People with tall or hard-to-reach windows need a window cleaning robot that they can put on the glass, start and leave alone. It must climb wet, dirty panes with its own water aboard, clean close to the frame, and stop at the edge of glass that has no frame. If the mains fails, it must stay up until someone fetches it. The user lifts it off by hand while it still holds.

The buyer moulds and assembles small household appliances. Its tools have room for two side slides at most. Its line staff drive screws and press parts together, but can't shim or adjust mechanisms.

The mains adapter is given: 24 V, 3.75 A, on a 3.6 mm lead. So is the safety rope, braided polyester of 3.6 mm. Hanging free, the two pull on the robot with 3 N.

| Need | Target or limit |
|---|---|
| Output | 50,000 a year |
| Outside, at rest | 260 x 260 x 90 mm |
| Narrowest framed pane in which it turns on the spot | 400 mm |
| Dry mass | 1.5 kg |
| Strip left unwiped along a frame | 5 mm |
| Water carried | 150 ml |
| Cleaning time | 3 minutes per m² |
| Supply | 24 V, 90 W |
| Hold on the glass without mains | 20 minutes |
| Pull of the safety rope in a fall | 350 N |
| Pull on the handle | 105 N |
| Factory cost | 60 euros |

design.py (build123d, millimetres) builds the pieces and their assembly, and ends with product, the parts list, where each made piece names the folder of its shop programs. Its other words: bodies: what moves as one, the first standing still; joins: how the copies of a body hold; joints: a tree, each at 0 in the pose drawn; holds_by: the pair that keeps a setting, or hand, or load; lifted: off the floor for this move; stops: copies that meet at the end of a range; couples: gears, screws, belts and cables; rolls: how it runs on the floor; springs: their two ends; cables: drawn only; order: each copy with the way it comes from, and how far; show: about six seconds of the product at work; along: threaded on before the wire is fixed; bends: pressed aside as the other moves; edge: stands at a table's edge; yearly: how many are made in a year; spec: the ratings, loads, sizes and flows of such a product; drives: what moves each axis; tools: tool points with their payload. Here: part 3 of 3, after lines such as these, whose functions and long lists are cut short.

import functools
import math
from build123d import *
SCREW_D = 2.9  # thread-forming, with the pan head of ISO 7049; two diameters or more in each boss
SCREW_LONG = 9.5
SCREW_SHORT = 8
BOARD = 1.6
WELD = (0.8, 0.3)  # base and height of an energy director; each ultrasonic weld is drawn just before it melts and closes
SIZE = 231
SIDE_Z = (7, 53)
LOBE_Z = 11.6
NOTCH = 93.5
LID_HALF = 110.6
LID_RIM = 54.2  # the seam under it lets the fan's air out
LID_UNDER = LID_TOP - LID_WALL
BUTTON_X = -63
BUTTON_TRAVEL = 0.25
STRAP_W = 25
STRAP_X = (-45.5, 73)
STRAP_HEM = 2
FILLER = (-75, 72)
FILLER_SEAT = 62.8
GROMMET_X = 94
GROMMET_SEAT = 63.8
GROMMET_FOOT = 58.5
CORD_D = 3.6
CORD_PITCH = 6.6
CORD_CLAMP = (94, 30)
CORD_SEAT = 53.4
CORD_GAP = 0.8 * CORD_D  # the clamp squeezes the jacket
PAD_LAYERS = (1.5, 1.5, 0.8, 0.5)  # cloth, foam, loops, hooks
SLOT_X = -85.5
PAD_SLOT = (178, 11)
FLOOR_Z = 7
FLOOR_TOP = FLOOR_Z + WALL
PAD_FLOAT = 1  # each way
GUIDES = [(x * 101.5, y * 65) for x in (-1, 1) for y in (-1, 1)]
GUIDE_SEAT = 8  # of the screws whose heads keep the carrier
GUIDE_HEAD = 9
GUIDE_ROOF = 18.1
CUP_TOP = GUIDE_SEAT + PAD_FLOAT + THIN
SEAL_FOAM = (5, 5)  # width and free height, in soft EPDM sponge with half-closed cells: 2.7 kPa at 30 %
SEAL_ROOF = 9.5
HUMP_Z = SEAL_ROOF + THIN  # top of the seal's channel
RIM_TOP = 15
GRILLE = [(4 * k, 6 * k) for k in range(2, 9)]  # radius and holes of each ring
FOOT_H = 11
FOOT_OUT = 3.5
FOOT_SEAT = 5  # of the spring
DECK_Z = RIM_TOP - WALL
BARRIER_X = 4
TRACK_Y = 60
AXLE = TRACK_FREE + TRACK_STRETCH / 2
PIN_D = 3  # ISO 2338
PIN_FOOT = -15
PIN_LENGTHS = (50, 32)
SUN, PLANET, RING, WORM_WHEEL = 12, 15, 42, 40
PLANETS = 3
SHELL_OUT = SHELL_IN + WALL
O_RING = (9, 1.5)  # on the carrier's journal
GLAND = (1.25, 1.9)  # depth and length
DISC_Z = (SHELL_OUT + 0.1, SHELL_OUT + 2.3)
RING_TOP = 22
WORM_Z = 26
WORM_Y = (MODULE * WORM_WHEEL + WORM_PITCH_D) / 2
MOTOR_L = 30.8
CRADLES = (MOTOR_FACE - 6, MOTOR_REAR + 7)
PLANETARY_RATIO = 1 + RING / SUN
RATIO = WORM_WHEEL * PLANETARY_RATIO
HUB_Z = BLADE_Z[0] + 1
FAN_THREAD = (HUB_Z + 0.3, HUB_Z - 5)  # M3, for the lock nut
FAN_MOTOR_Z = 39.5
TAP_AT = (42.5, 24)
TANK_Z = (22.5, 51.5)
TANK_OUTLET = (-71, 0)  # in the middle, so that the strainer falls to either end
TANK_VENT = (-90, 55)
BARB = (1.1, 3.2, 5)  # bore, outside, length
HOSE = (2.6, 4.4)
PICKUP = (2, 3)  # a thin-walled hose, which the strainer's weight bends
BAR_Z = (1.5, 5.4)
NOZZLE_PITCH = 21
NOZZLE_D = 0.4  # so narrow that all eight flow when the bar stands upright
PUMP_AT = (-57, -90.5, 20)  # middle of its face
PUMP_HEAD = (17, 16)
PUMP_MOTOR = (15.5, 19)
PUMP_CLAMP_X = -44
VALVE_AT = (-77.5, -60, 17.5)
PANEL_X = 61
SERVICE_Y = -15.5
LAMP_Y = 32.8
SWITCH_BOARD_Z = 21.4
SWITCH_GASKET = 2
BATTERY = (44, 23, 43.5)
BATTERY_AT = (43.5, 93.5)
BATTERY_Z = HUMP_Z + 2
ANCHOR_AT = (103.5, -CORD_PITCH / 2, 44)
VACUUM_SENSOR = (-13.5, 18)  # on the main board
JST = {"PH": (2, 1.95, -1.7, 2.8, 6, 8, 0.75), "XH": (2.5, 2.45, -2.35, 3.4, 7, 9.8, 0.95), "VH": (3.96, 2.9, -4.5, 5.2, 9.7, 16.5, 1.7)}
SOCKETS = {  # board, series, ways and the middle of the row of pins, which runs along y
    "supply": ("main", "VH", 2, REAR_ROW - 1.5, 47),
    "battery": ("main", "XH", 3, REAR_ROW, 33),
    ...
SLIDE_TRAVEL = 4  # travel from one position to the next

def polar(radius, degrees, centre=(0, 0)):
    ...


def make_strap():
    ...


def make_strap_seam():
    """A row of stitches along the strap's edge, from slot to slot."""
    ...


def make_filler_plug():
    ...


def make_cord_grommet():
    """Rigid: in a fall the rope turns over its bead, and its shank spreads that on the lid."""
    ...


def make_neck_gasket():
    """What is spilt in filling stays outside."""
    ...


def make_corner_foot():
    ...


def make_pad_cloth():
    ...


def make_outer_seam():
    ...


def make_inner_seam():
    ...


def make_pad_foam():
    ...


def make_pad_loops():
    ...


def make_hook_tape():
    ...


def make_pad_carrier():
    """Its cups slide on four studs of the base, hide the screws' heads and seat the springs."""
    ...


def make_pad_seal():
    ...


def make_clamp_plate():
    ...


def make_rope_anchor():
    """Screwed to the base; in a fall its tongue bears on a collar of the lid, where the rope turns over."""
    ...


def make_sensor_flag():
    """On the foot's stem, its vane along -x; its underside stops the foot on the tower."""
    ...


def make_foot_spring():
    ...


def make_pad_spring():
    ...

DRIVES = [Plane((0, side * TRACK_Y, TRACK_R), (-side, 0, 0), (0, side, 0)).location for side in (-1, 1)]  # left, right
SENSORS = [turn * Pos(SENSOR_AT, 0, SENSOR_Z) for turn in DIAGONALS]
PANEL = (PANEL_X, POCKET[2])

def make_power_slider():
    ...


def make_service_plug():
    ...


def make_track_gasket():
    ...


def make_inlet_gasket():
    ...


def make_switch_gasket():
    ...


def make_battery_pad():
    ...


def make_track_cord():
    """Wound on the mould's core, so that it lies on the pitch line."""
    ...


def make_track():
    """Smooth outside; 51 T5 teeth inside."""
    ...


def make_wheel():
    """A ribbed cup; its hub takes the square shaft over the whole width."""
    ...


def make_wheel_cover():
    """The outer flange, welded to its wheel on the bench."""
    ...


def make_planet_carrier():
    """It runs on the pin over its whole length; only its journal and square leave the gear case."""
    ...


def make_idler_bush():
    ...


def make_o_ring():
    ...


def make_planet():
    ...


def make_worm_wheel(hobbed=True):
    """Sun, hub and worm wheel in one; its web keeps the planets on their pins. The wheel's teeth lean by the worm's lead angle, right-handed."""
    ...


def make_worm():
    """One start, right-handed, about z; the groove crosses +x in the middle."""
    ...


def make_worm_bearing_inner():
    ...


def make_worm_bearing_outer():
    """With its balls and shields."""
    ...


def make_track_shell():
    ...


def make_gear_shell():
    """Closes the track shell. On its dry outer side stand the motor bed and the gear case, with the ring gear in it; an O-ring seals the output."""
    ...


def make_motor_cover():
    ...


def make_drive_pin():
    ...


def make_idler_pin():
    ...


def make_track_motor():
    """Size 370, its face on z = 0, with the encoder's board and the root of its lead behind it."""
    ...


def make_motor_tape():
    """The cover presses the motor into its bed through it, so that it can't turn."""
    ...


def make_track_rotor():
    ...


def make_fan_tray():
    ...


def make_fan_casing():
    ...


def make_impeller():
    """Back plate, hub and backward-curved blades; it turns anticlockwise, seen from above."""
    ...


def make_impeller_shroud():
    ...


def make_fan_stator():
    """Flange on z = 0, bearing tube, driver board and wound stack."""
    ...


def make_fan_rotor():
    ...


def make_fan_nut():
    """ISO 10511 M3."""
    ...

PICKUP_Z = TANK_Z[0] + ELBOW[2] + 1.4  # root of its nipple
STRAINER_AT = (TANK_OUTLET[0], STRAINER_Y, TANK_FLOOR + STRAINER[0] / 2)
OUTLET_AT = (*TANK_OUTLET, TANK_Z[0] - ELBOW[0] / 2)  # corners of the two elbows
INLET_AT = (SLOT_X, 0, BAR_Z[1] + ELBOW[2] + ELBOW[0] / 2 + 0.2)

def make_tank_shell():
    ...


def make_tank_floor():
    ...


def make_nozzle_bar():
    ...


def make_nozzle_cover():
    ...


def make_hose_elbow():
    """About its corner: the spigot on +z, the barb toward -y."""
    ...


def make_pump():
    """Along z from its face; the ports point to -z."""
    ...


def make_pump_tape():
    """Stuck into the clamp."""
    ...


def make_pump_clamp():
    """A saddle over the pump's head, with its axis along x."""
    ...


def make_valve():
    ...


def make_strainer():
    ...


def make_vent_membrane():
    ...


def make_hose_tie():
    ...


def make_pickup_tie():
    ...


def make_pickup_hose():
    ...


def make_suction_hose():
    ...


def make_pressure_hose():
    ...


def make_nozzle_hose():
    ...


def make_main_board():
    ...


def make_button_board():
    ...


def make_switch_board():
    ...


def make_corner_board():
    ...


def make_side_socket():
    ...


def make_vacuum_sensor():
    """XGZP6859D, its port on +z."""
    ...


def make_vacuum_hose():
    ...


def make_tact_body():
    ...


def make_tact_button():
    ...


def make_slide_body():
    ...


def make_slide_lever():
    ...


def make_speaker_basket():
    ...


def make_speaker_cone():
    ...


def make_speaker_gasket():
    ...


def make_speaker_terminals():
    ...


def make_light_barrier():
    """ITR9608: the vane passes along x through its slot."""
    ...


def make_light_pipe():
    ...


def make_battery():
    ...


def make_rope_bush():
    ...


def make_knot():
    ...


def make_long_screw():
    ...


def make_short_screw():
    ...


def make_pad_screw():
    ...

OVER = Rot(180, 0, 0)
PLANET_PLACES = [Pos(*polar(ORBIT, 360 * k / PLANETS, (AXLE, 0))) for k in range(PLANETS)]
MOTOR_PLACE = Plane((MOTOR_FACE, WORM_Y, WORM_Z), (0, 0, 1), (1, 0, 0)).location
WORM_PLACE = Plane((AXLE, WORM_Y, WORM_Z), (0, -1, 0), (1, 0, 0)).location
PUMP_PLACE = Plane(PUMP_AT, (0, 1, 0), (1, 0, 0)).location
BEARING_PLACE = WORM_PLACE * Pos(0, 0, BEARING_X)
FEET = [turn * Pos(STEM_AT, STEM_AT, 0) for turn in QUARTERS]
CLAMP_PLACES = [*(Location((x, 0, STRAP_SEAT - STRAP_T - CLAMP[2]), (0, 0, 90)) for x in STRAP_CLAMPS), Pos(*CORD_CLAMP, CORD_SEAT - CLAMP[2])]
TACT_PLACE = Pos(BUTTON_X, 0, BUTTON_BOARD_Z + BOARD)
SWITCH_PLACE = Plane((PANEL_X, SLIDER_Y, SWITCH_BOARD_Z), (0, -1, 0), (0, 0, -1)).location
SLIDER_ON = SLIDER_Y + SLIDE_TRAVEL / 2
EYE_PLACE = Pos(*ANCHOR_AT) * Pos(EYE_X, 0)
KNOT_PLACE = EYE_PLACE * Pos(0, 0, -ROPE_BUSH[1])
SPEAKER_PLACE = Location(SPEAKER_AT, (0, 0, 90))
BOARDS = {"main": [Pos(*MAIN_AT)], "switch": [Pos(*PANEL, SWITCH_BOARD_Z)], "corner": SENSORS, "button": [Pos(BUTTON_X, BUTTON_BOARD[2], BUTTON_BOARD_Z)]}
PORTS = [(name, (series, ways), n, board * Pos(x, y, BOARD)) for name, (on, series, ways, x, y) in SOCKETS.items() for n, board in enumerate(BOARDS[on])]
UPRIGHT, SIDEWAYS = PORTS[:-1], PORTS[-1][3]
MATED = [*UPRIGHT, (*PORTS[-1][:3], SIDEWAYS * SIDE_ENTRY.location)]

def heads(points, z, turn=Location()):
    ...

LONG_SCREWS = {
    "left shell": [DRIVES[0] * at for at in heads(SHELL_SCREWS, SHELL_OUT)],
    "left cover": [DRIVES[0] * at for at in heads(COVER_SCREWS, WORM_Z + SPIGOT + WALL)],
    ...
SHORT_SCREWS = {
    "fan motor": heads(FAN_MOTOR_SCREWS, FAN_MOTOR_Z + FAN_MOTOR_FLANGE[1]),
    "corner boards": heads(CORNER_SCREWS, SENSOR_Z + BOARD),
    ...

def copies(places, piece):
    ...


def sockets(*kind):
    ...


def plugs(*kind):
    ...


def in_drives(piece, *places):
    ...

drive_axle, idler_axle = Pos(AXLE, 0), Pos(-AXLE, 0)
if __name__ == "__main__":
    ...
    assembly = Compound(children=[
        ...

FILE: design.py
        Pos(sum(STRAP_X) / 2, 0) * make_strap(),  # Strap-1
        *copies([Pos(sum(STRAP_X) / 2, side * (STRAP_W / 2 - STRAP_HEM)) for side in (-1, 1)], make_strap_seam()),  # Strap seam
        *copies(CLAMP_PLACES, make_clamp_plate()),  # Clamp plate
        Pos(*FILLER, FILLER_SEAT) * make_filler_plug(),  # Filler plug-1
        Pos(GROMMET_X, 0, GROMMET_SEAT) * make_cord_grommet(),  # Cord grommet-1
        Pos(*ANCHOR_AT) * make_rope_anchor(),  # Rope anchor-1
        EYE_PLACE * make_rope_bush(),  # Rope bush-1
        KNOT_PLACE * make_knot(),  # Rope knot-1
        Location() * make_pad_carrier(),  # Pad carrier-1
        Pos(0, 0, SEAL_ROOF - SEAL_FOAM[1]) * make_pad_seal(),  # Pad seal-1
        *copies(heads(GUIDES, CUP_TOP), make_pad_spring()),  # Pad spring
        *copies(heads(GUIDES, GUIDE_SEAT, OVER), make_pad_screw()),  # Pad screw
        Pos(0, 0, sum(PAD_LAYERS[:3])) * make_hook_tape(),  # Hook tape-1
        Pos(0, 0, sum(PAD_LAYERS[:2])) * make_pad_loops(),  # Pad loops-1
        Pos(0, 0, PAD_LAYERS[0]) * make_pad_foam(),  # Pad foam-1
        Location() * make_pad_cloth(),  # Pad cloth-1
        Location() * make_outer_seam(),  # Outer seam-1
        Location() * make_inner_seam(),  # Inner seam-1
        *copies(FEET, make_corner_foot()),  # Corner foot
        *copies([foot * Pos(0, 0, FOOT_SEAT) for foot in FEET], make_foot_spring()),  # Foot spring
        *copies([foot * Rot(0, 0, 45) for foot in FEET], make_sensor_flag()),  # Sensor flag
        *copies(SENSORS, make_corner_board()),  # Corner board
        *copies([board * Pos(BARRIER_X, 0, BOARD) for board in SENSORS], make_light_barrier()),  # Light barrier
        *copies([Pos(0, side * TRACK_Y, FLOOR_TOP) for side in (-1, 1)], make_track_gasket()),  # Track gasket
        *in_drives(make_track_shell()),  # Track shell
        *in_drives(make_gear_shell()),  # Gear shell
        *in_drives(make_motor_cover()),  # Motor cover
        *in_drives(make_drive_pin(), Pos(AXLE, 0, PIN_FOOT)),  # Drive pin
        *in_drives(make_idler_pin(), Pos(-AXLE, 0, PIN_FOOT)),  # Idler pin
        *in_drives(make_track()),  # Track
        *in_drives(make_track_cord()),  # Track cord
        *in_drives(make_wheel(), drive_axle, idler_axle),  # Wheel
        *in_drives(make_wheel_cover(), Pos(AXLE, 0, WELD[1]), Pos(-AXLE, 0, WELD[1])),  # Wheel cover
        *in_drives(make_planet_carrier(), drive_axle),  # Planet carrier
        *in_drives(make_o_ring(), Pos(AXLE, 0, SHELL_OUT - GLAND[1] + O_RING[1] / 2)),  # O-ring
        *in_drives(make_idler_bush(), idler_axle),  # Idler bush
        *in_drives(make_planet(), *PLANET_PLACES),  # Planet
        *in_drives(make_worm_wheel(), drive_axle),  # Worm wheel
        *in_drives(make_worm(), WORM_PLACE),  # Worm
        *in_drives(make_worm_bearing_inner(), BEARING_PLACE),  # Worm bearing inner
        *in_drives(make_worm_bearing_outer(), BEARING_PLACE),  # Worm bearing outer
        *in_drives(make_track_motor(), MOTOR_PLACE),  # Track motor
        *in_drives(make_track_rotor(), MOTOR_PLACE),  # Track rotor
        *in_drives(make_motor_tape(), Pos(sum(CRADLES) / 2, WORM_Y, WORM_Z)),  # Motor tape
        Pos(0, 0, FLOOR_TOP) * make_inlet_gasket(),  # Inlet gasket-1
        Location() * make_fan_tray(),  # Fan tray-1
        Location() * make_fan_casing(),  # Fan casing-1
        Location() * make_impeller(),  # Impeller-1
        Location() * make_impeller_shroud(),  # Impeller shroud-1
        Pos(0, 0, FAN_MOTOR_Z) * make_fan_stator(),  # Fan stator-1
        Pos(0, 0, FAN_MOTOR_Z) * make_fan_rotor(),  # Fan rotor-1
        Pos(0, 0, HUB_Z) * OVER * make_fan_nut(),  # Fan nut-1
        Location() * make_tank_shell(),  # Tank shell-1
        Location() * make_tank_floor(),  # Tank floor-1
        Pos(*FILLER, TANK_Z[1]) * make_neck_gasket(),  # Neck gasket-1
        Pos(*TANK_VENT, TANK_Z[1]) * make_vent_membrane(),  # Vent membrane-1
        Location(STRAINER_AT, (-90, 0, 0)) * make_strainer(),  # Strainer-1
        Location() * make_pickup_hose(),  # Pickup hose-1
        Location() * make_suction_hose(),  # Suction hose-1
        PUMP_PLACE * make_pump(),  # Pump-1
        Pos(PUMP_CLAMP_X, *PUMP_AT[1:]) * make_pump_tape(),  # Pump tape-1
        Pos(PUMP_CLAMP_X, *PUMP_AT[1:]) * make_pump_clamp(),  # Pump clamp-1
        Location() * make_pressure_hose(),  # Pressure hose-1
        Location(VALVE_AT, (-90, 0, 0)) * make_valve(),  # Anti-drip valve-1
        Location() * make_nozzle_hose(),  # Nozzle hose-1
        *copies([Pos(*OUTLET_AT), Location(INLET_AT, (0, 180, 0))], make_hose_elbow()),  # Hose elbow
        Pos(*TANK_OUTLET, PICKUP_Z + BARB[2] / 2) * make_pickup_tie(),  # Pickup tie-1
        Pos(*TAP_AT, FLOOR_TOP + BARB[2] / 2) * make_hose_tie(),  # Hose tie-1
        Pos(SLOT_X, 0) * make_nozzle_bar(),  # Nozzle bar-1
        Pos(SLOT_X, 0) * make_nozzle_cover(),  # Nozzle cover-1
        BOARDS["main"][0] * make_main_board(),  # Main board-1
        BOARDS["main"][0] * Pos(*VACUUM_SENSOR, BOARD) * make_vacuum_sensor(),  # Vacuum sensor-1
        Location() * make_vacuum_hose(),  # Vacuum hose-1
        BOARDS["button"][0] * make_button_board(),  # Button board-1
        TACT_PLACE * make_tact_body(),  # Start switch-1
        TACT_PLACE * make_tact_button(),  # Start plunger-1
        Pos(*PANEL, SWITCH_BOARD_Z - SWITCH_GASKET) * make_switch_gasket(),  # Switch gasket-1
        BOARDS["switch"][0] * make_switch_board(),  # Switch board-1
        SWITCH_PLACE * make_slide_body(),  # Power switch-1
        SWITCH_PLACE * make_slide_lever(),  # Power lever-1
        Pos(PANEL_X, SLIDER_ON) * make_power_slider(),  # Power slider-1
        Pos(PANEL_X, LAMP_Y) * make_light_pipe(),  # Light pipe-1
        Pos(PANEL_X, SERVICE_Y) * make_service_plug(),  # Service plug-1
        SPEAKER_PLACE * make_speaker_basket(),  # Speaker basket-1

        SPEAKER_PLACE * make_speaker_cone(),  # Speaker cone-1
        SPEAKER_PLACE * make_speaker_gasket(),  # Speaker gasket-1
        SPEAKER_PLACE * make_speaker_terminals(),  # Speaker terminals-1
        *sockets("VH", 2),  # Socket VH2
        *sockets("XH", 2),  # Socket XH2
        *sockets("XH", 3),  # Socket XH3
        *sockets("XH", 6),  # Socket XH6
        *sockets("PH", 2),  # Socket PH2
        *sockets("PH", 3),  # Socket PH3
        *sockets("PH", 5),  # Socket PH5
        *sockets("PH", 6),  # Socket PH6
        *sockets("PH", 7),  # Socket PH7
        SIDEWAYS * make_side_socket(),  # Side socket-1
        *plugs("VH", 2),  # Plug VH2
        *plugs("XH", 2),  # Plug XH2
        *plugs("XH", 3),  # Plug XH3
        *plugs("XH", 6),  # Plug XH6
        *plugs("PH", 2),  # Plug PH2
        *plugs("PH", 3),  # Plug PH3
        *plugs("PH", 5),  # Plug PH5
        *plugs("PH", 6),  # Plug PH6
        *plugs("PH", 7),  # Plug PH7
        Pos(*BATTERY_AT, BATTERY_Z) * make_battery(),  # Battery-1
        *copies([Pos(*BATTERY_AT, z) for z in (HUMP_Z, BATTERY_Z + BATTERY[2])], make_battery_pad()),  # Battery pad
        *copies([at for group in LONG_SCREWS.values() for at in group], make_long_screw()),  # Long screw
        *copies([at for group in SHORT_SCREWS.values() for at in group], make_short_screw()),  # Short screw
    ])


# ---------------------------------------------------------------- Cables

UP, DOWN = [0, 0, 1], [0, 0, -1]
FORE, AFT, LEFT, RIGHT = [-1, 0, 0], [1, 0, 0], [0, -1, 0], [0, 1, 0]
SIGNAL, POWER, SUPPLY = 0.9, 1.3, 1.5  # 28 AWG in the PH plugs and the speaker's XH, 22 in the other XH, 20 in the VH
CORES = [f"{colour} rubber" for colour in ("red", "black", "yellow", "white", "blue", "green", "orange")]
LANE = 50  # height of the runs over the drives


def spot(place, x=0, y=0, z=0):
    return [round(v, 3) for v in (place * Pos(x, y, z)).position]


def heading(place, x=0, y=0, z=0):
    return [round(b - a, 3) for a, b in zip(spot(place), spot(place, x, y, z))]


def lead(cores, d, *way):
    """A cable for each core. A station is a point; or a point and its direction; or, where the cores lie in a row, these and the step between them."""
    way = [station if isinstance(station[0], (list, tuple)) else (station,) for station in way]
    points, count = [Vector(station[0]) for station in way], len(cores)
    through = [[] for _ in cores]
    for k, station in enumerate(way):
        to = (Vector(station[1]) if station[1:] else points[min(k + 1, len(way) - 1)] - points[max(k - 1, 0)]).normalized()
        section = Plane(points[k], to.cross(Vector(UP)) if abs(to.Z) < 0.9 else to.cross(Vector(RIGHT)), to)
        for n, run in enumerate(through):
            if station[2:]:
                at = points[k] + Vector(station[2]) * (n - (count - 1) / 2)
            else:
                at = section.from_local_coords(polar(d / 2 / math.sin(math.pi / count) if count > 1 else 0, 360 * n / count))
            run.append(["frame", [round(v, 2) for v in at], [round(v, 3) for v in to]])
    return [{"d": d, "finish": finish, "through": run} for finish, run in zip(cores, through)]


def at_plug(name, n=0, leaving=False):
    """Where a lead meets the back of its plug."""
    series, place = next((kind[0], place) for port, kind, k, place in MATED if (port, k) == (name, n))
    return spot(place, sum(JST[series][2:4]) / 2, 0, JST[series][5]), heading(place, z=1 if leaving else -1), heading(place, y=JST[series][0])


def into(name, way, radius=8):
    """A lead that comes level along a way and bends down into its plug on the main board."""
    end = at_plug(name)
    return (list(Vector(end[0]) - Vector(way).normalized() * radius + Vector(0, 0, radius + 0.5)), way), end


def front_corner(side, n, name):
    """Up past the tank, and back over the drive."""
    over = SOCKETS[name][-1]
    return lead(
        CORES[:3], SIGNAL, at_plug("corner board", n, True), ((-78, side * 89, 42), [1, 0, 0.5]), ((-60, side * 88, LANE), [1, -side * 0.4, 0.1]),
        ((-35, side * 64, LANE), [1, -side * 0.4, 0]), ((-10, over, LANE), AFT), ((42, over, LANE), AFT), ((57, over, LANE), [1, 0, -0.2]), at_plug(name),
    )


def rear_corner(side, n, name):
    return lead(CORES[:3], SIGNAL, at_plug("corner board", n, True), ((87, side * 85, 38), [0.1, -side * 0.35, 1]), *into(name, [0.3, -side, 0], 10))


def through_grommet(side):
    return [((GROMMET_X, side * CORD_PITCH / 2, z), UP) for z in (GROMMET_FOOT + 0.5, GROMMET_SEAT + 1.5)]


def at_motor(k):
    return spot(DRIVES[k] * MOTOR_PLACE, 0, -9.5, -MOTOR_L - 6), UP, heading(DRIVES[k] * MOTOR_PLACE, x=2)


AT_PUMP = spot(PUMP_PLACE, z=PUMP_HEAD[1] + PUMP_MOTOR[1] + 1.8), AFT, [0, 9, 0]
AT_FAN = [23.5, 0, FAN_MOTOR_Z + 3], AFT, [0, 2, 0]
AT_BATTERY = [BATTERY_AT[0] + BATTERY[0] / 2, BATTERY_AT[1] - 5, 37], AFT, [0, 3, 0]
AT_SPEAKER = spot(SPEAKER_PLACE, 0, -8.9, -4.3), AFT, [0, 2.7, 0]
JACKET_END = [GROMMET_X, CORD_CLAMP[1] + 6, CORD_SEAT + CORD_GAP / 2]
LYING = CORD_D / 2 + 0.1
POWER_LEAD = [
    (114, -3, 70.5), (124, -9, 62), (130, -26, 48), (136, -46, 32), (149, -58, 14), (171, -66, 3), (192, -94, LYING), (202, -133, LYING),
    (211, -163, LYING), (245, -204, LYING), (277, -246, LYING), (294, -271, LYING), (299, -294, LYING), (316, -316, LYING),
]
SAFETY_ROPE = [
    (114, -16, 69), (132, -26, 55), (153, -39, 30), (178, -52, 6), (206, -90, LYING), (239, -159, LYING), (265, -205, LYING),
    (286, -256, 5.8), (302, -289, 5.8), (320, -313, LYING),
]
CABLES = [
    *lead(
        ["black rubber"], CORD_D, (JACKET_END, LEFT), ((GROMMET_X, CORD_CLAMP[1] - 5, JACKET_END[2]), LEFT), ((GROMMET_X, 12, 50.5), LEFT),
        *through_grommet(1), ((103, 1, 72.5), [1, -0.3, 0.1]), *POWER_LEAD,
    ),
    # The two leads from the lid have loops: it lifts 120 and lies over, while they are plugged in or the battery is changed
    *lead(CORES[:2], SUPPLY, (JACKET_END, RIGHT, [SUPPLY, 0, 0]), ((95, 58, 56), RIGHT), ((87, 68, 56), FORE), ((79, 58, 56.5), LEFT), ((79, 16, 56.5), LEFT),
            ((74, 10, 53), [-1, 0, -0.6]), ((70, 18, 52), RIGHT), ((72, 38, 52), [0.3, 1, 0]), ((84, 47, 53.5), AFT), at_plug("supply")),
    *lead(
        ["black fabric"], CORD_D, (spot(KNOT_PLACE, z=-9), UP), (spot(KNOT_PLACE, z=3), UP),
        *through_grommet(-1), ((102, -8, 72), [1, -0.55, 0.1]), *SAFETY_ROPE,
    ),
    *lead([CORES[0], CORES[2], CORES[1]], POWER, AT_BATTERY, ((78, 74, 42), [0.2, -1, 0.2]), ((79, 46, 46), [0.1, -1, 0.1]),
            *into("battery", [1, -0.4, 0], 8.6)),
    *lead([CORES[k] for k in (0, 0, 1, 1, 2, 3)], POWER, AT_FAN, ((39, 0, 44), [1, 0, 0.2]), ((53, -2, 46.5), [1, 0, 0.1]), at_plug("fan")),
    *lead(CORES[:6], SIGNAL, at_motor(0), ((-17, -76, 54), [0.1, 1, 0]), ((-8, -52, 53), [0.7, 1, 0]), ((20, -39, LANE), [1, 0.1, -0.1]),
            *into("left motor", AFT)),
    *lead(CORES[:6], SIGNAL, at_motor(1), ((17, 76, 54), [0.1, -1, 0]), ((26, 55, 53), [1, -1, 0]), ((42, 44, LANE), [1, -0.1, -0.2]),
            *into("right motor", [1, 0.5, 0])),
    *rear_corner(1, 0, "rear right"), *front_corner(1, 1, "front right"), *front_corner(-1, 2, "front left"), *rear_corner(-1, 3, "rear left"),
    *lead(CORES[:5], SIGNAL, at_plug("button board", 0, True), ((-25, 31, 57), AFT), ((14, 32, 57), AFT), ((20, 33, 52), DOWN), ((14, 34, 47), FORE),
            ((-28, 37, 48), FORE), ((-34, 38, 43), DOWN), ((-28, 38, 38), AFT), ((10, 38, 39), AFT), ((34, 34, 44), [1, -0.1, 0.15]), *into("button", AFT)),
    *lead(CORES, SIGNAL, at_plug("switch board", 0, True), ((49, -21, 44), UP, [0, 1.4, 0]), ((56, -20, 51), AFT, [0, 1.4, 0]), at_plug("panel")),
    *lead(CORES[:2], SIGNAL, AT_PUMP, ((-8, -99, 16), [1, -0.3, 0]), ((40, -99, 16), AFT), ((62, -88, 28), [0.3, 0.7, 0.7]), *into("pump", RIGHT)),
    *lead(CORES[:2], SIGNAL, AT_SPEAKER, ((99, -42.5, 13.5), [1, 0.3, 0.5]), ((101.5, -39, 22), UP), ((101.5, -38, 40), UP), *into("speaker", FORE, 4.2)),
]


# ---------------------------------------------------------------- Product

SIDES = ("left", "right")
CORNERS = ("rear right", "front right", "front left", "rear left")


def made(name, material, finish, **more):
    return {name: {"folder": name.lower().replace(" ", "_"), "material": material, "finish": finish, **more}}


def bought(name, what, material, finish, grams, **more):
    return {name: {"bought": what, "material": material, "finish": finish, "grams": grams, **more}}


def each(name, count, first=1):
    return [f"{name}-{first + k}" for k in range(count)]


def screws(group):
    name, table = ("Long screw", LONG_SCREWS) if group in LONG_SCREWS else ("Short screw", SHORT_SCREWS)
    before = list(table)[: list(table).index(group)]
    return each(name, len(table[group]), 1 + sum(len(table[key]) for key in before))


def put(what, way=UP, travel=60):
    return {"put": [what] if isinstance(what, str) else what, "from": way, "travel": travel}


def group(name, first, *steps):
    return {"group": name, "steps": [{"put": [first] if isinstance(first, str) else first}, *steps]}


def drive_train(k):
    """Bodies, joints, gearing and order of one track drive: k is 0 on the left, 1 on the right."""
    side, n, at = SIDES[k], k + 1, DRIVES[k]
    out, back, ahead = heading(at, z=1), heading(at, z=-1), heading(at, x=1)
    bearing = [f"Worm bearing {ring}-{n}" for ring in ("inner", "outer")]
    wheel, idler = each("Wheel", 2, 2 * k + 1)
    covers, planets = each("Wheel cover", 2, 2 * k + 1), each("Planet", PLANETS, PLANETS * k + 1)
    drive, sun, motor = f"{side} track", f"{side} worm wheel", f"{side} motor"

    def hinge(name, body, centre, on="frame", axis=out):
        return {"name": name, "type": "hinge", "on": on, "moves": body, "at": centre, "axis": axis}

    return {
        "bodies": {
            f"{side} drive wheel": [wheel, covers[0], f"Planet carrier-{n}"],
            f"{side} idler": [idler, covers[1], f"Idler bush-{n}"],
            **{f"{side} planet {i + 1}": [planet] for i, planet in enumerate(planets)},
            sun: [f"Worm wheel-{n}"],
            motor: [f"Track rotor-{n}", f"Worm-{n}", bearing[0]],
        },
        "joins": [
            [wheel, covers[0], "weld"], [idler, covers[1], "weld"], [f"Worm-{n}", f"Track rotor-{n}", "press"],
            [bearing[0], f"Track rotor-{n}", "press"], [f"Motor tape-{n}", f"Track motor-{n}", "glue"], [f"Track-{n}", f"Track cord-{n}", "overmould"],
            [f"Drive pin-{n}", f"Motor cover-{n}", "press"], [f"Idler pin-{n}", f"Gear shell-{n}", "press"],
        ],
        "joints": [
            hinge(drive, f"{side} drive wheel", spot(at, AXLE)),
            hinge(f"{side} idler", f"{side} idler", spot(at, -AXLE)),
            *[hinge(f"{side} planet {i + 1}", f"{side} planet {i + 1}", spot(at * place, z=(DISC_Z[1] + RING_TOP) / 2), f"{side} drive wheel")
                for i, place in enumerate(PLANET_PLACES)],
            hinge(sun, sun, spot(at, AXLE, 0, WORM_Z)),
            hinge(motor, motor, spot(at * WORM_PLACE), axis=ahead),
        ],
        "couples": [
            {"follows": f"{side} idler", "drive": drive, "between": [idler, wheel], "belt": f"Track-{n}"},
            *[{"follows": f"{side} planet {i + 1}", "drive": drive, "ratio": -RING / PLANET, "between": [planet, f"Gear shell-{n}"], "planet": True}
                for i, planet in enumerate(planets)],
            {"follows": sun, "drive": drive, "ratio": PLANETARY_RATIO, "between": [f"Worm wheel-{n}", planets[0]], "planet": True},
            {"follows": motor, "drive": sun, "ratio": WORM_WHEEL, "between": [f"Worm-{n}", f"Worm wheel-{n}"]},
        ],
        # The gear case is packed with 1 g of synthetic grease for plastics. 5.8 mN m at 6,000 rpm, through 180 : 1 at an efficiency of 0.48
        # (worm 0.52), less 0.04 N m for seal and pins. Climbing with a full tank, the pad's drag and the cords asks 0.3 N m of each.
        # At rest the worm's lead of 4.8 degrees holds, and the bridge shorts the motor, so that the fan's hum can't make it creep
        "drives": [{"joint": drive, "by": [f"Track motor-{n}", f"Track rotor-{n}"], "rated": 0.45, "peak": 1.2, "speed": 6000 * 6 / RATIO}],
        "order": [
            group(f"{side} motor", [f"Track motor-{n}", f"Track rotor-{n}"], put(f"Worm-{n}", ahead, 20), put(bearing, ahead, 10), put(f"Motor tape-{n}", out)),
            group(f"{side} cover", f"Motor cover-{n}", put(f"Drive pin-{n}", back)),
            group(f"{side} wheel", wheel, put(covers[0], out)),
            group(f"{side} idler", idler, put(covers[1], out), put(f"Idler bush-{n}", out)),
            group(f"{side} belt", f"Track cord-{n}", {"put": [f"Track-{n}"], "in_place": "poured"}),  # vulcanised round its cord
            # The track is laid round both wheels while they stand close together, and a jig spreads them to their axles
            group(f"{side} track", [f"@{side} wheel", f"@{side} idler"], {"put": [f"@{side} belt"], "in_place": "wound"}),
            group(
                f"{side} drive", f"Gear shell-{n}",
                put(f"Idler pin-{n}", back), put(f"O-ring-{n}", out), put(f"Planet carrier-{n}", out), put(planets, out), put(f"Worm wheel-{n}", out),
                put(f"@{side} motor", out), put(f"@{side} cover", out), put(screws(f"{side} cover"), out),
                put(f"@{side} track", back), put(f"Track shell-{n}", back), put(screws(f"{side} shell"), out),
            ),
        ],
    }


TRAINS = [drive_train(k) for k in range(2)]


def both(key):
    return [item for train in TRAINS for item in train[key]]


def numbered(word, ports):
    """The copy that stands at each port."""
    kinds = [kind for _, kind, _, _ in ports]
    return {(name, n): f"{word} {kind[0]}{kind[1]}-{kinds[: k + 1].count(kind)}" for k, (name, kind, n, _) in enumerate(ports)}


SOCKET = {**numbered("Socket", UPRIGHT), ("button board", 0): "Side socket-1"}
PLUG = numbered("Plug", MATED)
LID_PLUGS = [PLUG["supply", 0], PLUG["button", 0]]
JST_AMPS = {"PH": 2, "XH": 3, "VH": 10}
CONNECTORS, HOSES = {}, {}
for _, (series, ways), _, _ in PORTS:
    rating = f"{ways} ways, keyed, {JST_AMPS[series]} A"
    CONNECTORS |= bought(f"Socket {series}{ways}", f"JST {series} header, top entry, {rating}", "PA6", "white plastic", ways / 10)
    CONNECTORS |= bought(f"Plug {series}{ways}", f"JST {series} crimp plug, {rating}", "PA6", "#f1ecdc plastic", ways / 10)
for use, (bore, outside) in {"Pickup": PICKUP, **dict.fromkeys(("Suction", "Pressure", "Nozzle", "Vacuum"), HOSE)}.items():
    HOSES |= bought(f"{use} hose", f"{use.lower()} hose, silicone {bore} x {outside}, cut to length", "silicone", "#cfe0e8 rubber", 0.7, flexible=True, tube=outside)


def in_place(how, *copies):
    return {"put": list(copies), "in_place": how}


def on_board(table, board):
    return [copy for (name, _), copy in table.items() if SOCKETS[name][0] == board]


SPEAKER = [f"Speaker {part}-1" for part in ("basket", "cone", "gasket", "terminals")]
LOUDSPEAKER = "small loudspeaker 28 x 5, 8 ohm, 0.5 W"
TRACK_MOTOR = "brushed DC motor 370, 24 V 3.6 W, 6000 rpm, 5.8 mN m, knurled shaft, with Hall encoder and suppression capacitors"
FAN_MOTOR = ("brushless fan motor 24 V 65 W, runs from 15 V, 1060 rpm/V, 0.9 ohm, regulated to 17500 rpm, 0.03 N m, two ball bearings, "
            "flatted M3 shaft end, coated driver with PWM input and Hall encoder output")
WORM_BEARING = "miniature ball bearing 692ZZ, 2 x 6 x 3"
STITCHES, TIE = "polyester sewing thread, lock stitch", "miniature nylon cable tie, 1.6 wide"
HOOK_AND_LOOP = "hook-and-loop fastener, die cut, hook side self-adhesive"
TACT = "tactile switch 6 x 6 x 4.3, surface mount, 5 N"
SLIDE = "slide switch SPDT, 12.7 x 6.9, 4 mm travel, lever 4"
PAD_SEAMS = ["Outer seam-1", "Inner seam-1"]
RUN = 180
GRAPHITE, DARK, BLACK = "#6f6d75 paint", "#3b3e45 plastic", "black plastic"

product = {
    "name": "Window cleaning robot",
    "yearly": 50000,
    "pieces": {
        **made("Base", "ABS", "#45484d plastic"),
        **made("Side wall", "ABS", DARK),
        **made("Lid", "ABS", GRAPHITE),
        **made("Button", "PC", "#c4c6cc paint"),
        **made("Strap", "leather", "#a22c2f leather"),  # synthetic leather over webbing
        **bought("Strap seam", STITCHES, "fabric", "#6e1a1e fabric", 0.05),
        **made("Clamp plate", "stainless steel 304", "stainless steel"),
        **made("Filler plug", "silicone", "#5c5d5f rubber"),
        **made("Neck gasket", "foam", "black foam"),
        **made("Cord grommet", "PC", "#9a9ca1 plastic"),
        **made("Rope anchor", "stainless steel 304", "stainless steel"),
        **bought("Rope bush", "nylon snap bushing, bore 4, for a hole of 5.6", "PA6", BLACK, 0.1),
        **bought("Rope knot", "stopper knot in the safety rope, braided polyester 3.6 mm, 150 kgf", "fabric", "black fabric", 0.5),
        **made("Pad carrier", "ABS", DARK),
        **made("Pad seal", "foam", "black foam"),
        **made("Pad spring", "stainless steel 304", "stainless steel"),
        **bought("Pad screw", f"washer head tapping screw {SCREW_D} x {SCREW_LONG}, washer {GUIDE_HEAD}", "stainless steel 304", "stainless steel", 0.9,
                threads=[{"male": True, "d": SCREW_D, "pitch": -1.1, "from": [0, 0, 0], "to": [0, 0, -SCREW_LONG]}]),
        **bought("Hook tape", HOOK_AND_LOOP, "fabric", "black fabric", 8),
        **bought("Pad loops", HOOK_AND_LOOP, "fabric", "#a9acb4 fabric", 5),
        **made("Pad foam", "foam", "#a9acb4 foam"),
        **made("Pad cloth", "fabric", "#b4b7be fabric"),
        **bought("Outer seam", STITCHES, "fabric", "#8b8e96 fabric", 0.1),
        **bought("Inner seam", STITCHES, "fabric", "#8b8e96 fabric", 0.1),
        **made("Corner foot", "acetal (POM)", "#d3d6db plastic"),
        **made("Foot spring", "stainless steel 304", "stainless steel"),
        **made("Sensor flag", "ABS", BLACK),
        **made("Corner board", "FR4", "green"),
        **bought("Light barrier", "slotted optical sensor ITR9608-F", "PC", BLACK, 0.8),
        **made("Track gasket", "foam", "black foam"),
        **made("Track shell", "acetal (POM)", BLACK),
        **made("Gear shell", "acetal (POM)", BLACK),
        **made("Motor cover", "acetal (POM)", BLACK),
        "Drive pin": {"bought": f"ISO2338 {PIN_D}x{PIN_LENGTHS[0]}", "finish": "stainless steel"},
        "Idler pin": {"bought": f"ISO2338 {PIN_D}x{PIN_LENGTHS[1]}", "finish": "stainless steel"},
        **made("Track", "rubber EPDM", "#55585b rubber"),
        **bought("Track cord", "dipped polyester tension cord 0.8 mm, 150 N, cut to length", "fabric", "#d9cfae fabric", 0.6),
        **made("Wheel", "PC", DARK),
        **made("Wheel cover", "PC", DARK),
        **made("Planet carrier", "acetal (POM)", "white plastic"),
        "O-ring": {"bought": f"ORING {O_RING[0]}x{O_RING[1]}", "material": "rubber NBR", "finish": "black rubber"},
        **made("Idler bush", "acetal (POM)", "white plastic"),
        **made("Planet", "PA6", "#e6dcc0 plastic"),
        **made("Worm wheel", "acetal (POM)", "white plastic"),
        **made("Worm", "brass C360", "brass"),
        **bought("Worm bearing inner", WORM_BEARING, "bearing steel 100Cr6", "steel", 0.1),
        **bought("Worm bearing outer", WORM_BEARING, "bearing steel 100Cr6", "steel", 0.3),
        **bought("Track motor", TRACK_MOTOR, "steel", "zinc steel", 40),
        **bought("Track rotor", TRACK_MOTOR, "steel", "steel", 18),
        **bought("Motor tape", "self-adhesive foam tape 15 x 1, cut to length", "foam", "black foam", 0.05, flexible=True),
        **made("Inlet gasket", "foam", "black foam"),
        **made("Fan tray", "ABS", BLACK),
        **made("Fan casing", "ABS", BLACK),
        **made("Impeller", "PA6-GF30", "#8d9096 plastic"),
        **made("Impeller shroud", "PA6-GF30", "#8d9096 plastic"),
        **bought("Fan stator", FAN_MOTOR, "aluminium", "aluminium", 72),
        **bought("Fan rotor", FAN_MOTOR, "stainless steel 430", "stainless steel", 45,
                threads=[{"male": True, "d": 3, "pitch": 0.5, "from": [0, 0, FAN_THREAD[0] - FAN_MOTOR_Z], "to": [0, 0, FAN_THREAD[1] - FAN_MOTOR_Z]}]),
        "Fan nut": {"bought": "ISO10511 M3", "finish": "stainless steel"},
        **made("Tank shell", "ABS", "#dfe6ea plastic"),
        **made("Tank floor", "ABS", "#dfe6ea plastic"),
        **bought("Vent membrane", "self-adhesive vent membrane, 8 mm, water-repellent acrylic on nylon fleece", "fabric", "white plastic", 0.02),
        **bought("Strainer", "weighted pick-up strainer, 100 mesh, barb for 2 mm hose", "stainless steel 304", "stainless steel", 7),
        **HOSES,
        **bought("Hose elbow", "hose elbow, 3 mm spigot to 3 mm barb", "ABS", "white plastic", 0.2),
        **bought("Hose tie", TIE, "PA6", "white plastic", 0.05, flexible=True),
        **bought("Pickup tie", TIE, "PA6", "white plastic", 0.05, flexible=True),
        **bought("Pump", "miniature diaphragm water pump 5 V 1 W, 80 ml/min, suppressed", "PP", "white plastic", 16),
        **bought("Pump tape", "self-adhesive foam tape 7 x 1, cut to length", "foam", "black foam", 0.02, flexible=True),
        **made("Pump clamp", "ABS", BLACK),
        **bought("Anti-drip valve", "check valve for 3 mm hose, opens at 10 kPa", "PP", "#3d7cc9 plastic", 0.5),
        **made("Nozzle bar", "ABS", "#b9b7a8 plastic"),
        **made("Nozzle cover", "ABS", "#b9b7a8 plastic"),
        **made("Main board", "FR4", "green"),
        **bought("Vacuum sensor", "gauge pressure sensor XGZP6859D, -5 to 0 kPa, I2C", "PA6", "white plastic", 0.4),
        **made("Button board", "FR4", "green"),
        **bought("Start switch", TACT, "PA6", BLACK, 0.25),
        **bought("Start plunger", TACT, "acetal (POM)", "grey plastic", 0.025),
        **made("Switch gasket", "foam", "black foam"),
        **made("Switch board", "FR4", "green"),
        **bought("Power switch", SLIDE, "zinc steel", "zinc steel", 1.54),
        **bought("Power lever", SLIDE, "acetal (POM)", BLACK, 0.3),
        **made("Power slider", "ABS", "#d2303c plastic"),
        **bought("Light pipe", "press-fit light pipe 3 x 12.4", "PC", "clear", 0.1),
        **made("Service plug", "silicone", "#85888a rubber"),
        **bought("Speaker basket", LOUDSPEAKER, "zinc steel", "zinc steel", 5.2),
        **bought("Speaker cone", LOUDSPEAKER, "paper or polyester film", "black", 0.16, flexible=True),
        **bought("Speaker gasket", LOUDSPEAKER, "grey board", "grey", 0.08),
        **bought("Speaker terminals", LOUDSPEAKER, "epoxy board with solder pads", "green", 0.03),
        **CONNECTORS,
        **bought("Side socket", "JST PH header, 5 ways, side entry, 2 A", "PA6", "white plastic", 0.5),
        **bought("Battery", "lithium-ion battery pack 18.5 V 0.8 Ah, 5S, with protection, balancer and thermistor", "lithium-ion cells",
                "#2f62b5 plastic", 105),
        **made("Battery pad", "foam", "black foam"),
        "Long screw": {"bought": f"TAPPING {SCREW_D}x{SCREW_LONG}", "finish": "stainless steel"},
        "Short screw": {"bought": f"TAPPING {SCREW_D}x{SCREW_SHORT}", "finish": "stainless steel"},
    },
    "bodies": {
        "frame": ["Base-1"],
        **TRAINS[0]["bodies"],
        **TRAINS[1]["bodies"],
        "impeller": ["Fan rotor-1", "Impeller-1", "Impeller shroud-1", "Fan nut-1"],
        **{f"{corner} foot": [f"Corner foot-{k + 1}", f"Sensor flag-{k + 1}", screws("flags")[k]] for k, corner in enumerate(CORNERS)},
        "pad": ["Pad carrier-1", "Hook tape-1", "Pad loops-1", "Pad foam-1", "Pad cloth-1", *PAD_SEAMS],
        "button": ["Button-1", "Start plunger-1"],
        "slider": ["Power slider-1", "Power lever-1"],
    },
    "joins": [
        *both("joins"),
        ["Impeller shroud-1", "Impeller-1", "weld"],  # all welds are ultrasonic
        ["Tank shell-1", "Tank floor-1", "weld"], ["Nozzle bar-1", "Nozzle cover-1", "weld"], ["Vent membrane-1", "Tank shell-1", "glue"],
        ["Pickup hose-1", "Tank floor-1", "press"], ["Pickup hose-1", "Strainer-1", "press"],
        ["Hose elbow-1", "Tank floor-1", "glue"], ["Suction hose-1", "Hose elbow-1", "press"], ["Suction hose-1", "Pump-1", "press"],
        ["Pressure hose-1", "Pump-1", "press"], ["Pressure hose-1", "Anti-drip valve-1", "press"],
        ["Nozzle hose-1", "Anti-drip valve-1", "press"], ["Nozzle hose-1", "Hose elbow-2", "press"], ["Hose elbow-2", "Nozzle cover-1", "glue"],
        ["Pickup tie-1", "Pickup hose-1", "clamp"], ["Hose tie-1", "Vacuum hose-1", "clamp"],
        ["Filler plug-1", "Tank shell-1", "press"], ["Filler plug-1", "Lid-1", "snap"], ["Cord grommet-1", "Lid-1", "glue"], ["Service plug-1", "Base-1", "snap"],
        ["Rope bush-1", "Rope anchor-1", "snap"], ["Pad seal-1", "Base-1", "glue"],
        *[[seam, "Strap-1", "sew"] for seam in each("Strap seam", 2)], *[[seam, "Pad cloth-1", "sew"] for seam in PAD_SEAMS],
        ["Hook tape-1", "Pad carrier-1", "glue"], ["Pad loops-1", "Pad foam-1", "sew"], ["Pad foam-1", "Pad cloth-1", "sew"],
        *[[barrier, board, "solder"] for barrier, board in zip(each("Light barrier", 4), each("Corner board", 4))],
        ["Start switch-1", "Button board-1", "solder"], ["Power switch-1", "Switch board-1", "solder"],
        ["Light pipe-1", "Base-1", "press"], [SPEAKER[0], "Base-1", "glue"],
        *[[gasket, "Base-1", "glue"] for gasket in each("Track gasket", 2)], ["Switch gasket-1", "Switch board-1", "glue"],
        ["Vacuum sensor-1", "Main board-1", "solder"], ["Vacuum hose-1", "Vacuum sensor-1", "press"], ["Vacuum hose-1", "Base-1", "press"],
        *[[copy, f"{SOCKETS[name][0].title()} board-{n + 1}", "solder"] for (name, n), copy in SOCKET.items()],
        *[[PLUG[port], SOCKET[port], "press"] for port in PLUG],  # they hold by their friction locks, and pull apart
        ["Pump tape-1", "Pump clamp-1", "glue"], ["Battery pad-1", "Base-1", "glue"], ["Battery pad-2", "Battery-1", "glue"],
    ],
    "joints": [
        *both("joints"),
        {"name": "fan", "type": "hinge", "on": "frame", "moves": "impeller", "at": [0, 0, FAN_MOTOR_Z], "axis": UP},
        *[{"name": f"{corner} foot", "type": "slide", "on": "frame", "moves": f"{corner} foot", "at": spot(foot, z=RIM_TOP), "axis": UP,
            "range": [-FOOT_OUT, LOBE_Z - FOOT_H], "lifted": True} for corner, foot in zip(CORNERS, FEET)],  # they drop when lifted, or over an edge
        {"name": "pad", "type": "slide", "on": "frame", "moves": "pad", "at": [0, 0, GUIDE_SEAT], "axis": UP, "range": [-PAD_FLOAT, PAD_FLOAT], "lifted": True},
        # Button and slider go as far as their switches do. The slider stays by its switch's detent; the button isn't held but returned
        # by its switch's dome, and its play under the lid is left out of the range
        {"name": "button", "type": "slide", "on": "frame", "moves": "button", "at": [BUTTON_X, 0, LID_UNDER], "axis": DOWN, "range": [0, BUTTON_TRAVEL],
            "holds_by": ["Start plunger-1", "Start switch-1"]},
        {"name": "power", "type": "slide", "on": "frame", "moves": "slider", "at": [PANEL_X, SLIDER_ON, FLOOR_TOP], "axis": [0, -1, 0],
            "range": [0, SLIDE_TRAVEL], "holds_by": ["Power lever-1", "Power switch-1"]},
    ],
    "stops": [
        *[{"joint": f"{corner} foot", "at": -FOOT_OUT, "between": [f"Sensor flag-{k + 1}", "Base-1"]} for k, corner in enumerate(CORNERS)],
        *[{"joint": f"{corner} foot", "at": LOBE_Z - FOOT_H, "between": [f"Corner foot-{k + 1}", "Side wall-1"]} for k, corner in enumerate(CORNERS)],
        {"joint": "pad", "at": -PAD_FLOAT, "between": ["Pad carrier-1", "Pad screw-1"]}, {"joint": "pad", "at": PAD_FLOAT, "between": ["Pad carrier-1", "Base-1"]},
    ],
    "bends": [["Pad seal-1", "Pad carrier-1"]],
    "couples": both("couples"),
    "springs": [
        *[{"copy": f"Foot spring-{k + 1}", "from": ["frame", spot(foot, z=DECK_Z)], "to": [f"{corner} foot", spot(foot, z=FOOT_SEAT)]} for k,
            (corner, foot) in enumerate(zip(CORNERS, FEET))],
        *[{"copy": f"Pad spring-{k + 1}", "from": ["frame", [*at, GUIDE_ROOF]], "to": ["pad", [*at, CUP_TOP]]} for k, at in enumerate(GUIDES)],
    ],
    "drives": [*both("drives"), {"joint": "fan", "by": ["Fan stator-1", "Fan rotor-1"], "rated": 0.03, "peak": 0.05, "speed": 17500 * 6}],
    "edge": [-1, 0, RUN + NOTCH],  # the edge of a frameless pane, where the front feet drop
    "tools": [{"on": "Pad cloth-1", "at": [SLOT_X + PAD_SLOT[1], 0, 0], "payload_kg": 0.15}],  # the payload is the water in the tank
    # It runs on the tracks that lie round these wheels
    "rolls": {"along": [-1, 0, 0], "wheels": [[f"{side} {joint}", f"Wheel-{2 * k + i + 1}"] for k, side in enumerate(SIDES) for i,
        joint in enumerate(("track", "idler"))]},
    # Rails. Supply: 24 V 3.75 A from the adapter, by the power lead, fuse and VH plug. Battery: 18.5 V 2.2 A, XH plug. Its charger works by itself,
    # switched on or off: 0.12 A to 20.9 V, with a timer, and only while the pack's thermistor reads 0 to 40 C.
    # VM: the higher of the two, through a diode each and the main transistor, which the power switch turns on and the controller then holds.
    # 5 V 2 A: step-down from VM. 3.3 V 0.6 A: from 5 V.
    # Fan, 2.8 A on VM: its own driver, on a 6-core lead with two cores a pole, PWM and speed. Track motors, 0.7 A at stall: a DRV8870 each on VM, with the
    # Hall encoder (5 V) on the same 6-core lead. Pump, 0.2 A on 5 V: a transistor with a diode, two wires, PH plug. Speaker: PAM8302 on 5 V, two wires, XH plug.
    # Corner sensors, 12 mA on 5 V: a 3-core lead each. Button and its lamps: the 5-core lead. Power switch, status lamps, service port: the 7-core lead.
    # On the battery the fan is held at 13,800 rpm, which takes 14.9 V and 31 W, for 20 minutes: 1.6 kPa and 49 N, of which the tracks get 34,
    # against 17 N of weight and cords.
    # Vacuum sensor and gyro: I2C on the main board. There are no brakes: the worms hold. The button stops tracks and pump, and leaves the fan
    # running, as the robot would fall without it; the power switch, which is reached only off the glass, cuts all drives.
    "cables": CABLES,
    "order": [
        *both("order"),
        group("impeller", "Impeller-1", put("Impeller shroud-1", DOWN, 10)),
        group("fan", "Fan casing-1", put(["Fan stator-1", "Fan rotor-1"]), put(screws("fan motor")), put("@impeller", DOWN, 20), put("Fan nut-1", DOWN, 20)),
        group("nozzles", "Nozzle bar-1", put("Nozzle cover-1"), put("Hose elbow-2")),
        group("pump clamp", "Pump clamp-1", put("Pump tape-1", DOWN, 15)),
        group("pick-up", "Pickup hose-1", put("Strainer-1", [0, 1, 0], 10)),
        group(
            "tank", "Tank floor-1", put("@pick-up"), in_place("tied", "Pickup tie-1"), put("Tank shell-1"), put(["Vent membrane-1", "Neck gasket-1"]),
            put("Hose elbow-1", DOWN),
        ),
        group("strap", "Strap-1", in_place("threaded", *each("Strap seam", 2))),
        *[group(f"corner board {n}", f"Corner board-{n}", put([f"Light barrier-{n}", SOCKET["corner board", n - 1]])) for n in range(1, 5)],
        group("switch board", "Switch board-1", put(["Power switch-1", "Power lever-1"], DOWN), put(on_board(SOCKET, "switch")), put("Switch gasket-1", DOWN)),
        group("main board", "Main board-1", put([*on_board(SOCKET, "main"), "Vacuum sensor-1"])),
        group("button board", "Button board-1", put(["Start switch-1", "Start plunger-1"]), put("Side socket-1"), put(on_board(PLUG, "button"), [1, 0, 0], 10)),
        group(
            "lid", "Lid-1", put("Cord grommet-1"), put("Button-1", DOWN), put("@button board", DOWN), put(screws("button board"), DOWN),
            in_place("threaded", "@strap"), put(each("Clamp plate", 3), DOWN), put(screws("clamps"), DOWN),
        ),
        group("anchor", "Rope anchor-1", put("Rope bush-1", DOWN, 10), in_place("tied", "Rope knot-1")),
        group("pad", ["Hook tape-1", "Pad loops-1"], put("Pad foam-1", DOWN), put("Pad cloth-1", DOWN), in_place("threaded", *PAD_SEAMS)),
        {"put": ["Base-1"]},
        put(each("Track gasket", 2)), put(["@left drive"]), put(["@right drive"]), put(screws("drives")),
        put("Inlet gasket-1"), put("Fan tray-1"), put("@fan"), put(screws("fan")),
        put("@nozzles", DOWN), put(screws("nozzle bar")),
        put("Pump-1"), put("@pump clamp"), put(screws("pump")), put("Anti-drip valve-1"),
        *[in_place("threaded", f"{name} hose-1") for name in ("Nozzle", "Pressure")],
        put("@tank"), in_place("threaded", "Suction hose-1"), put(screws("tank")),  # the suction hose is pushed on as the tank is lowered
        put(each("Foot spring", 4), DOWN), put(each("Corner foot", 4), DOWN),
        *[put(f"@corner board {n}") for n in range(1, 5)], put(screws("corner boards")),
        put(each("Sensor flag", 4)), put(screws("flags")),
        put(SPEAKER), put("Light pipe-1", DOWN), put("Power slider-1"), put("@switch board"), put(screws("switch board")),
        put("Battery pad-1"), put("Battery-1"), put("Battery pad-2"),
        put("@main board"), put(screws("main board")),
        in_place("threaded", "Vacuum hose-1"), in_place("tied", "Hose tie-1"),
        put([copy for board in ("main", "switch", "corner") for copy in on_board(PLUG, board) if copy not in LID_PLUGS], UP, 15),
        put("Side wall-1"),
        put("@anchor"), put(screws("anchor")), put(LID_PLUGS, UP, 15),  # the lid lies beside it, on its rope and its two leads
        put("@lid"), put(screws("housing"), DOWN),
        put("Pad seal-1", DOWN), put(each("Pad spring", 4), DOWN), put("Pad carrier-1", DOWN), put(each("Pad screw", 4), DOWN),
        put("@pad", DOWN),  # the hook tape is stuck on the carrier first
        put("Service plug-1", DOWN), put("Filler plug-1"),
    ],
    "show": [
        {"move": {"button": BUTTON_TRAVEL}, "seconds": 0.4},
        {"move": {"button": 0, "fan": 720}, "light": True, "seconds": 0.6},
        {"move": {"roll": RUN, "fan": 5400}, "seconds": 3, "steady": True},
        {"move": {**{f"{corner} foot": -FOOT_OUT for corner in CORNERS[1:3]}, "fan": 6300}, "seconds": 0.5},  # the front feet find the edge
        {"move": {**{f"{corner} foot": 0 for corner in CORNERS[1:3]}, "roll": RUN - 20, "fan": 7200}, "seconds": 0.5},
        {"move": {"roll": RUN - 110, "fan": 9720}, "seconds": 1.5, "steady": True},
    ],
    "spec": {
        "size": [SIZE, SIZE, None],
        "grams": 1270,
        "volts": 24,
        "watts": 90,
        "run_hours": 0.33,  # the backup battery holds it on the glass for 20 minutes
        "flows": [
            {"of": "water", "bar": 0.3, "in": [*FILLER, TANK_Z[1]], "out": [SLOT_X, NOZZLE_PITCH / 2, BAR_Z[0] + 0.3], "bore": NOZZLE_D},
            {"of": "air", "bar": 0.026, "in": [GRILLE[0][0], 0, FLOOR_Z + 1], "out": [LID_HALF - 1, 20, (SIDE_Z[1] + LID_RIM) / 2], "bore": 1},
        ],
        "loads": [
            {"on": "Base-1", "newtons": 80, "way": DOWN, "at": [0, 0, FLOOR_TOP]},  # 2.6 kPa inside the pad's seal
            {"on": "Rope anchor-1", "newtons": 350, "way": UP},  # a fall of 1.5 m into 4 m of rope
            {"on": "Cord grommet-1", "newtons": 495, "way": [1, 0, -1]},  # where that rope turns to run along the glass
            {"on": "Strap-1", "newtons": 105, "way": UP},  # pulled off the glass with the fan running
        ],
    },
}
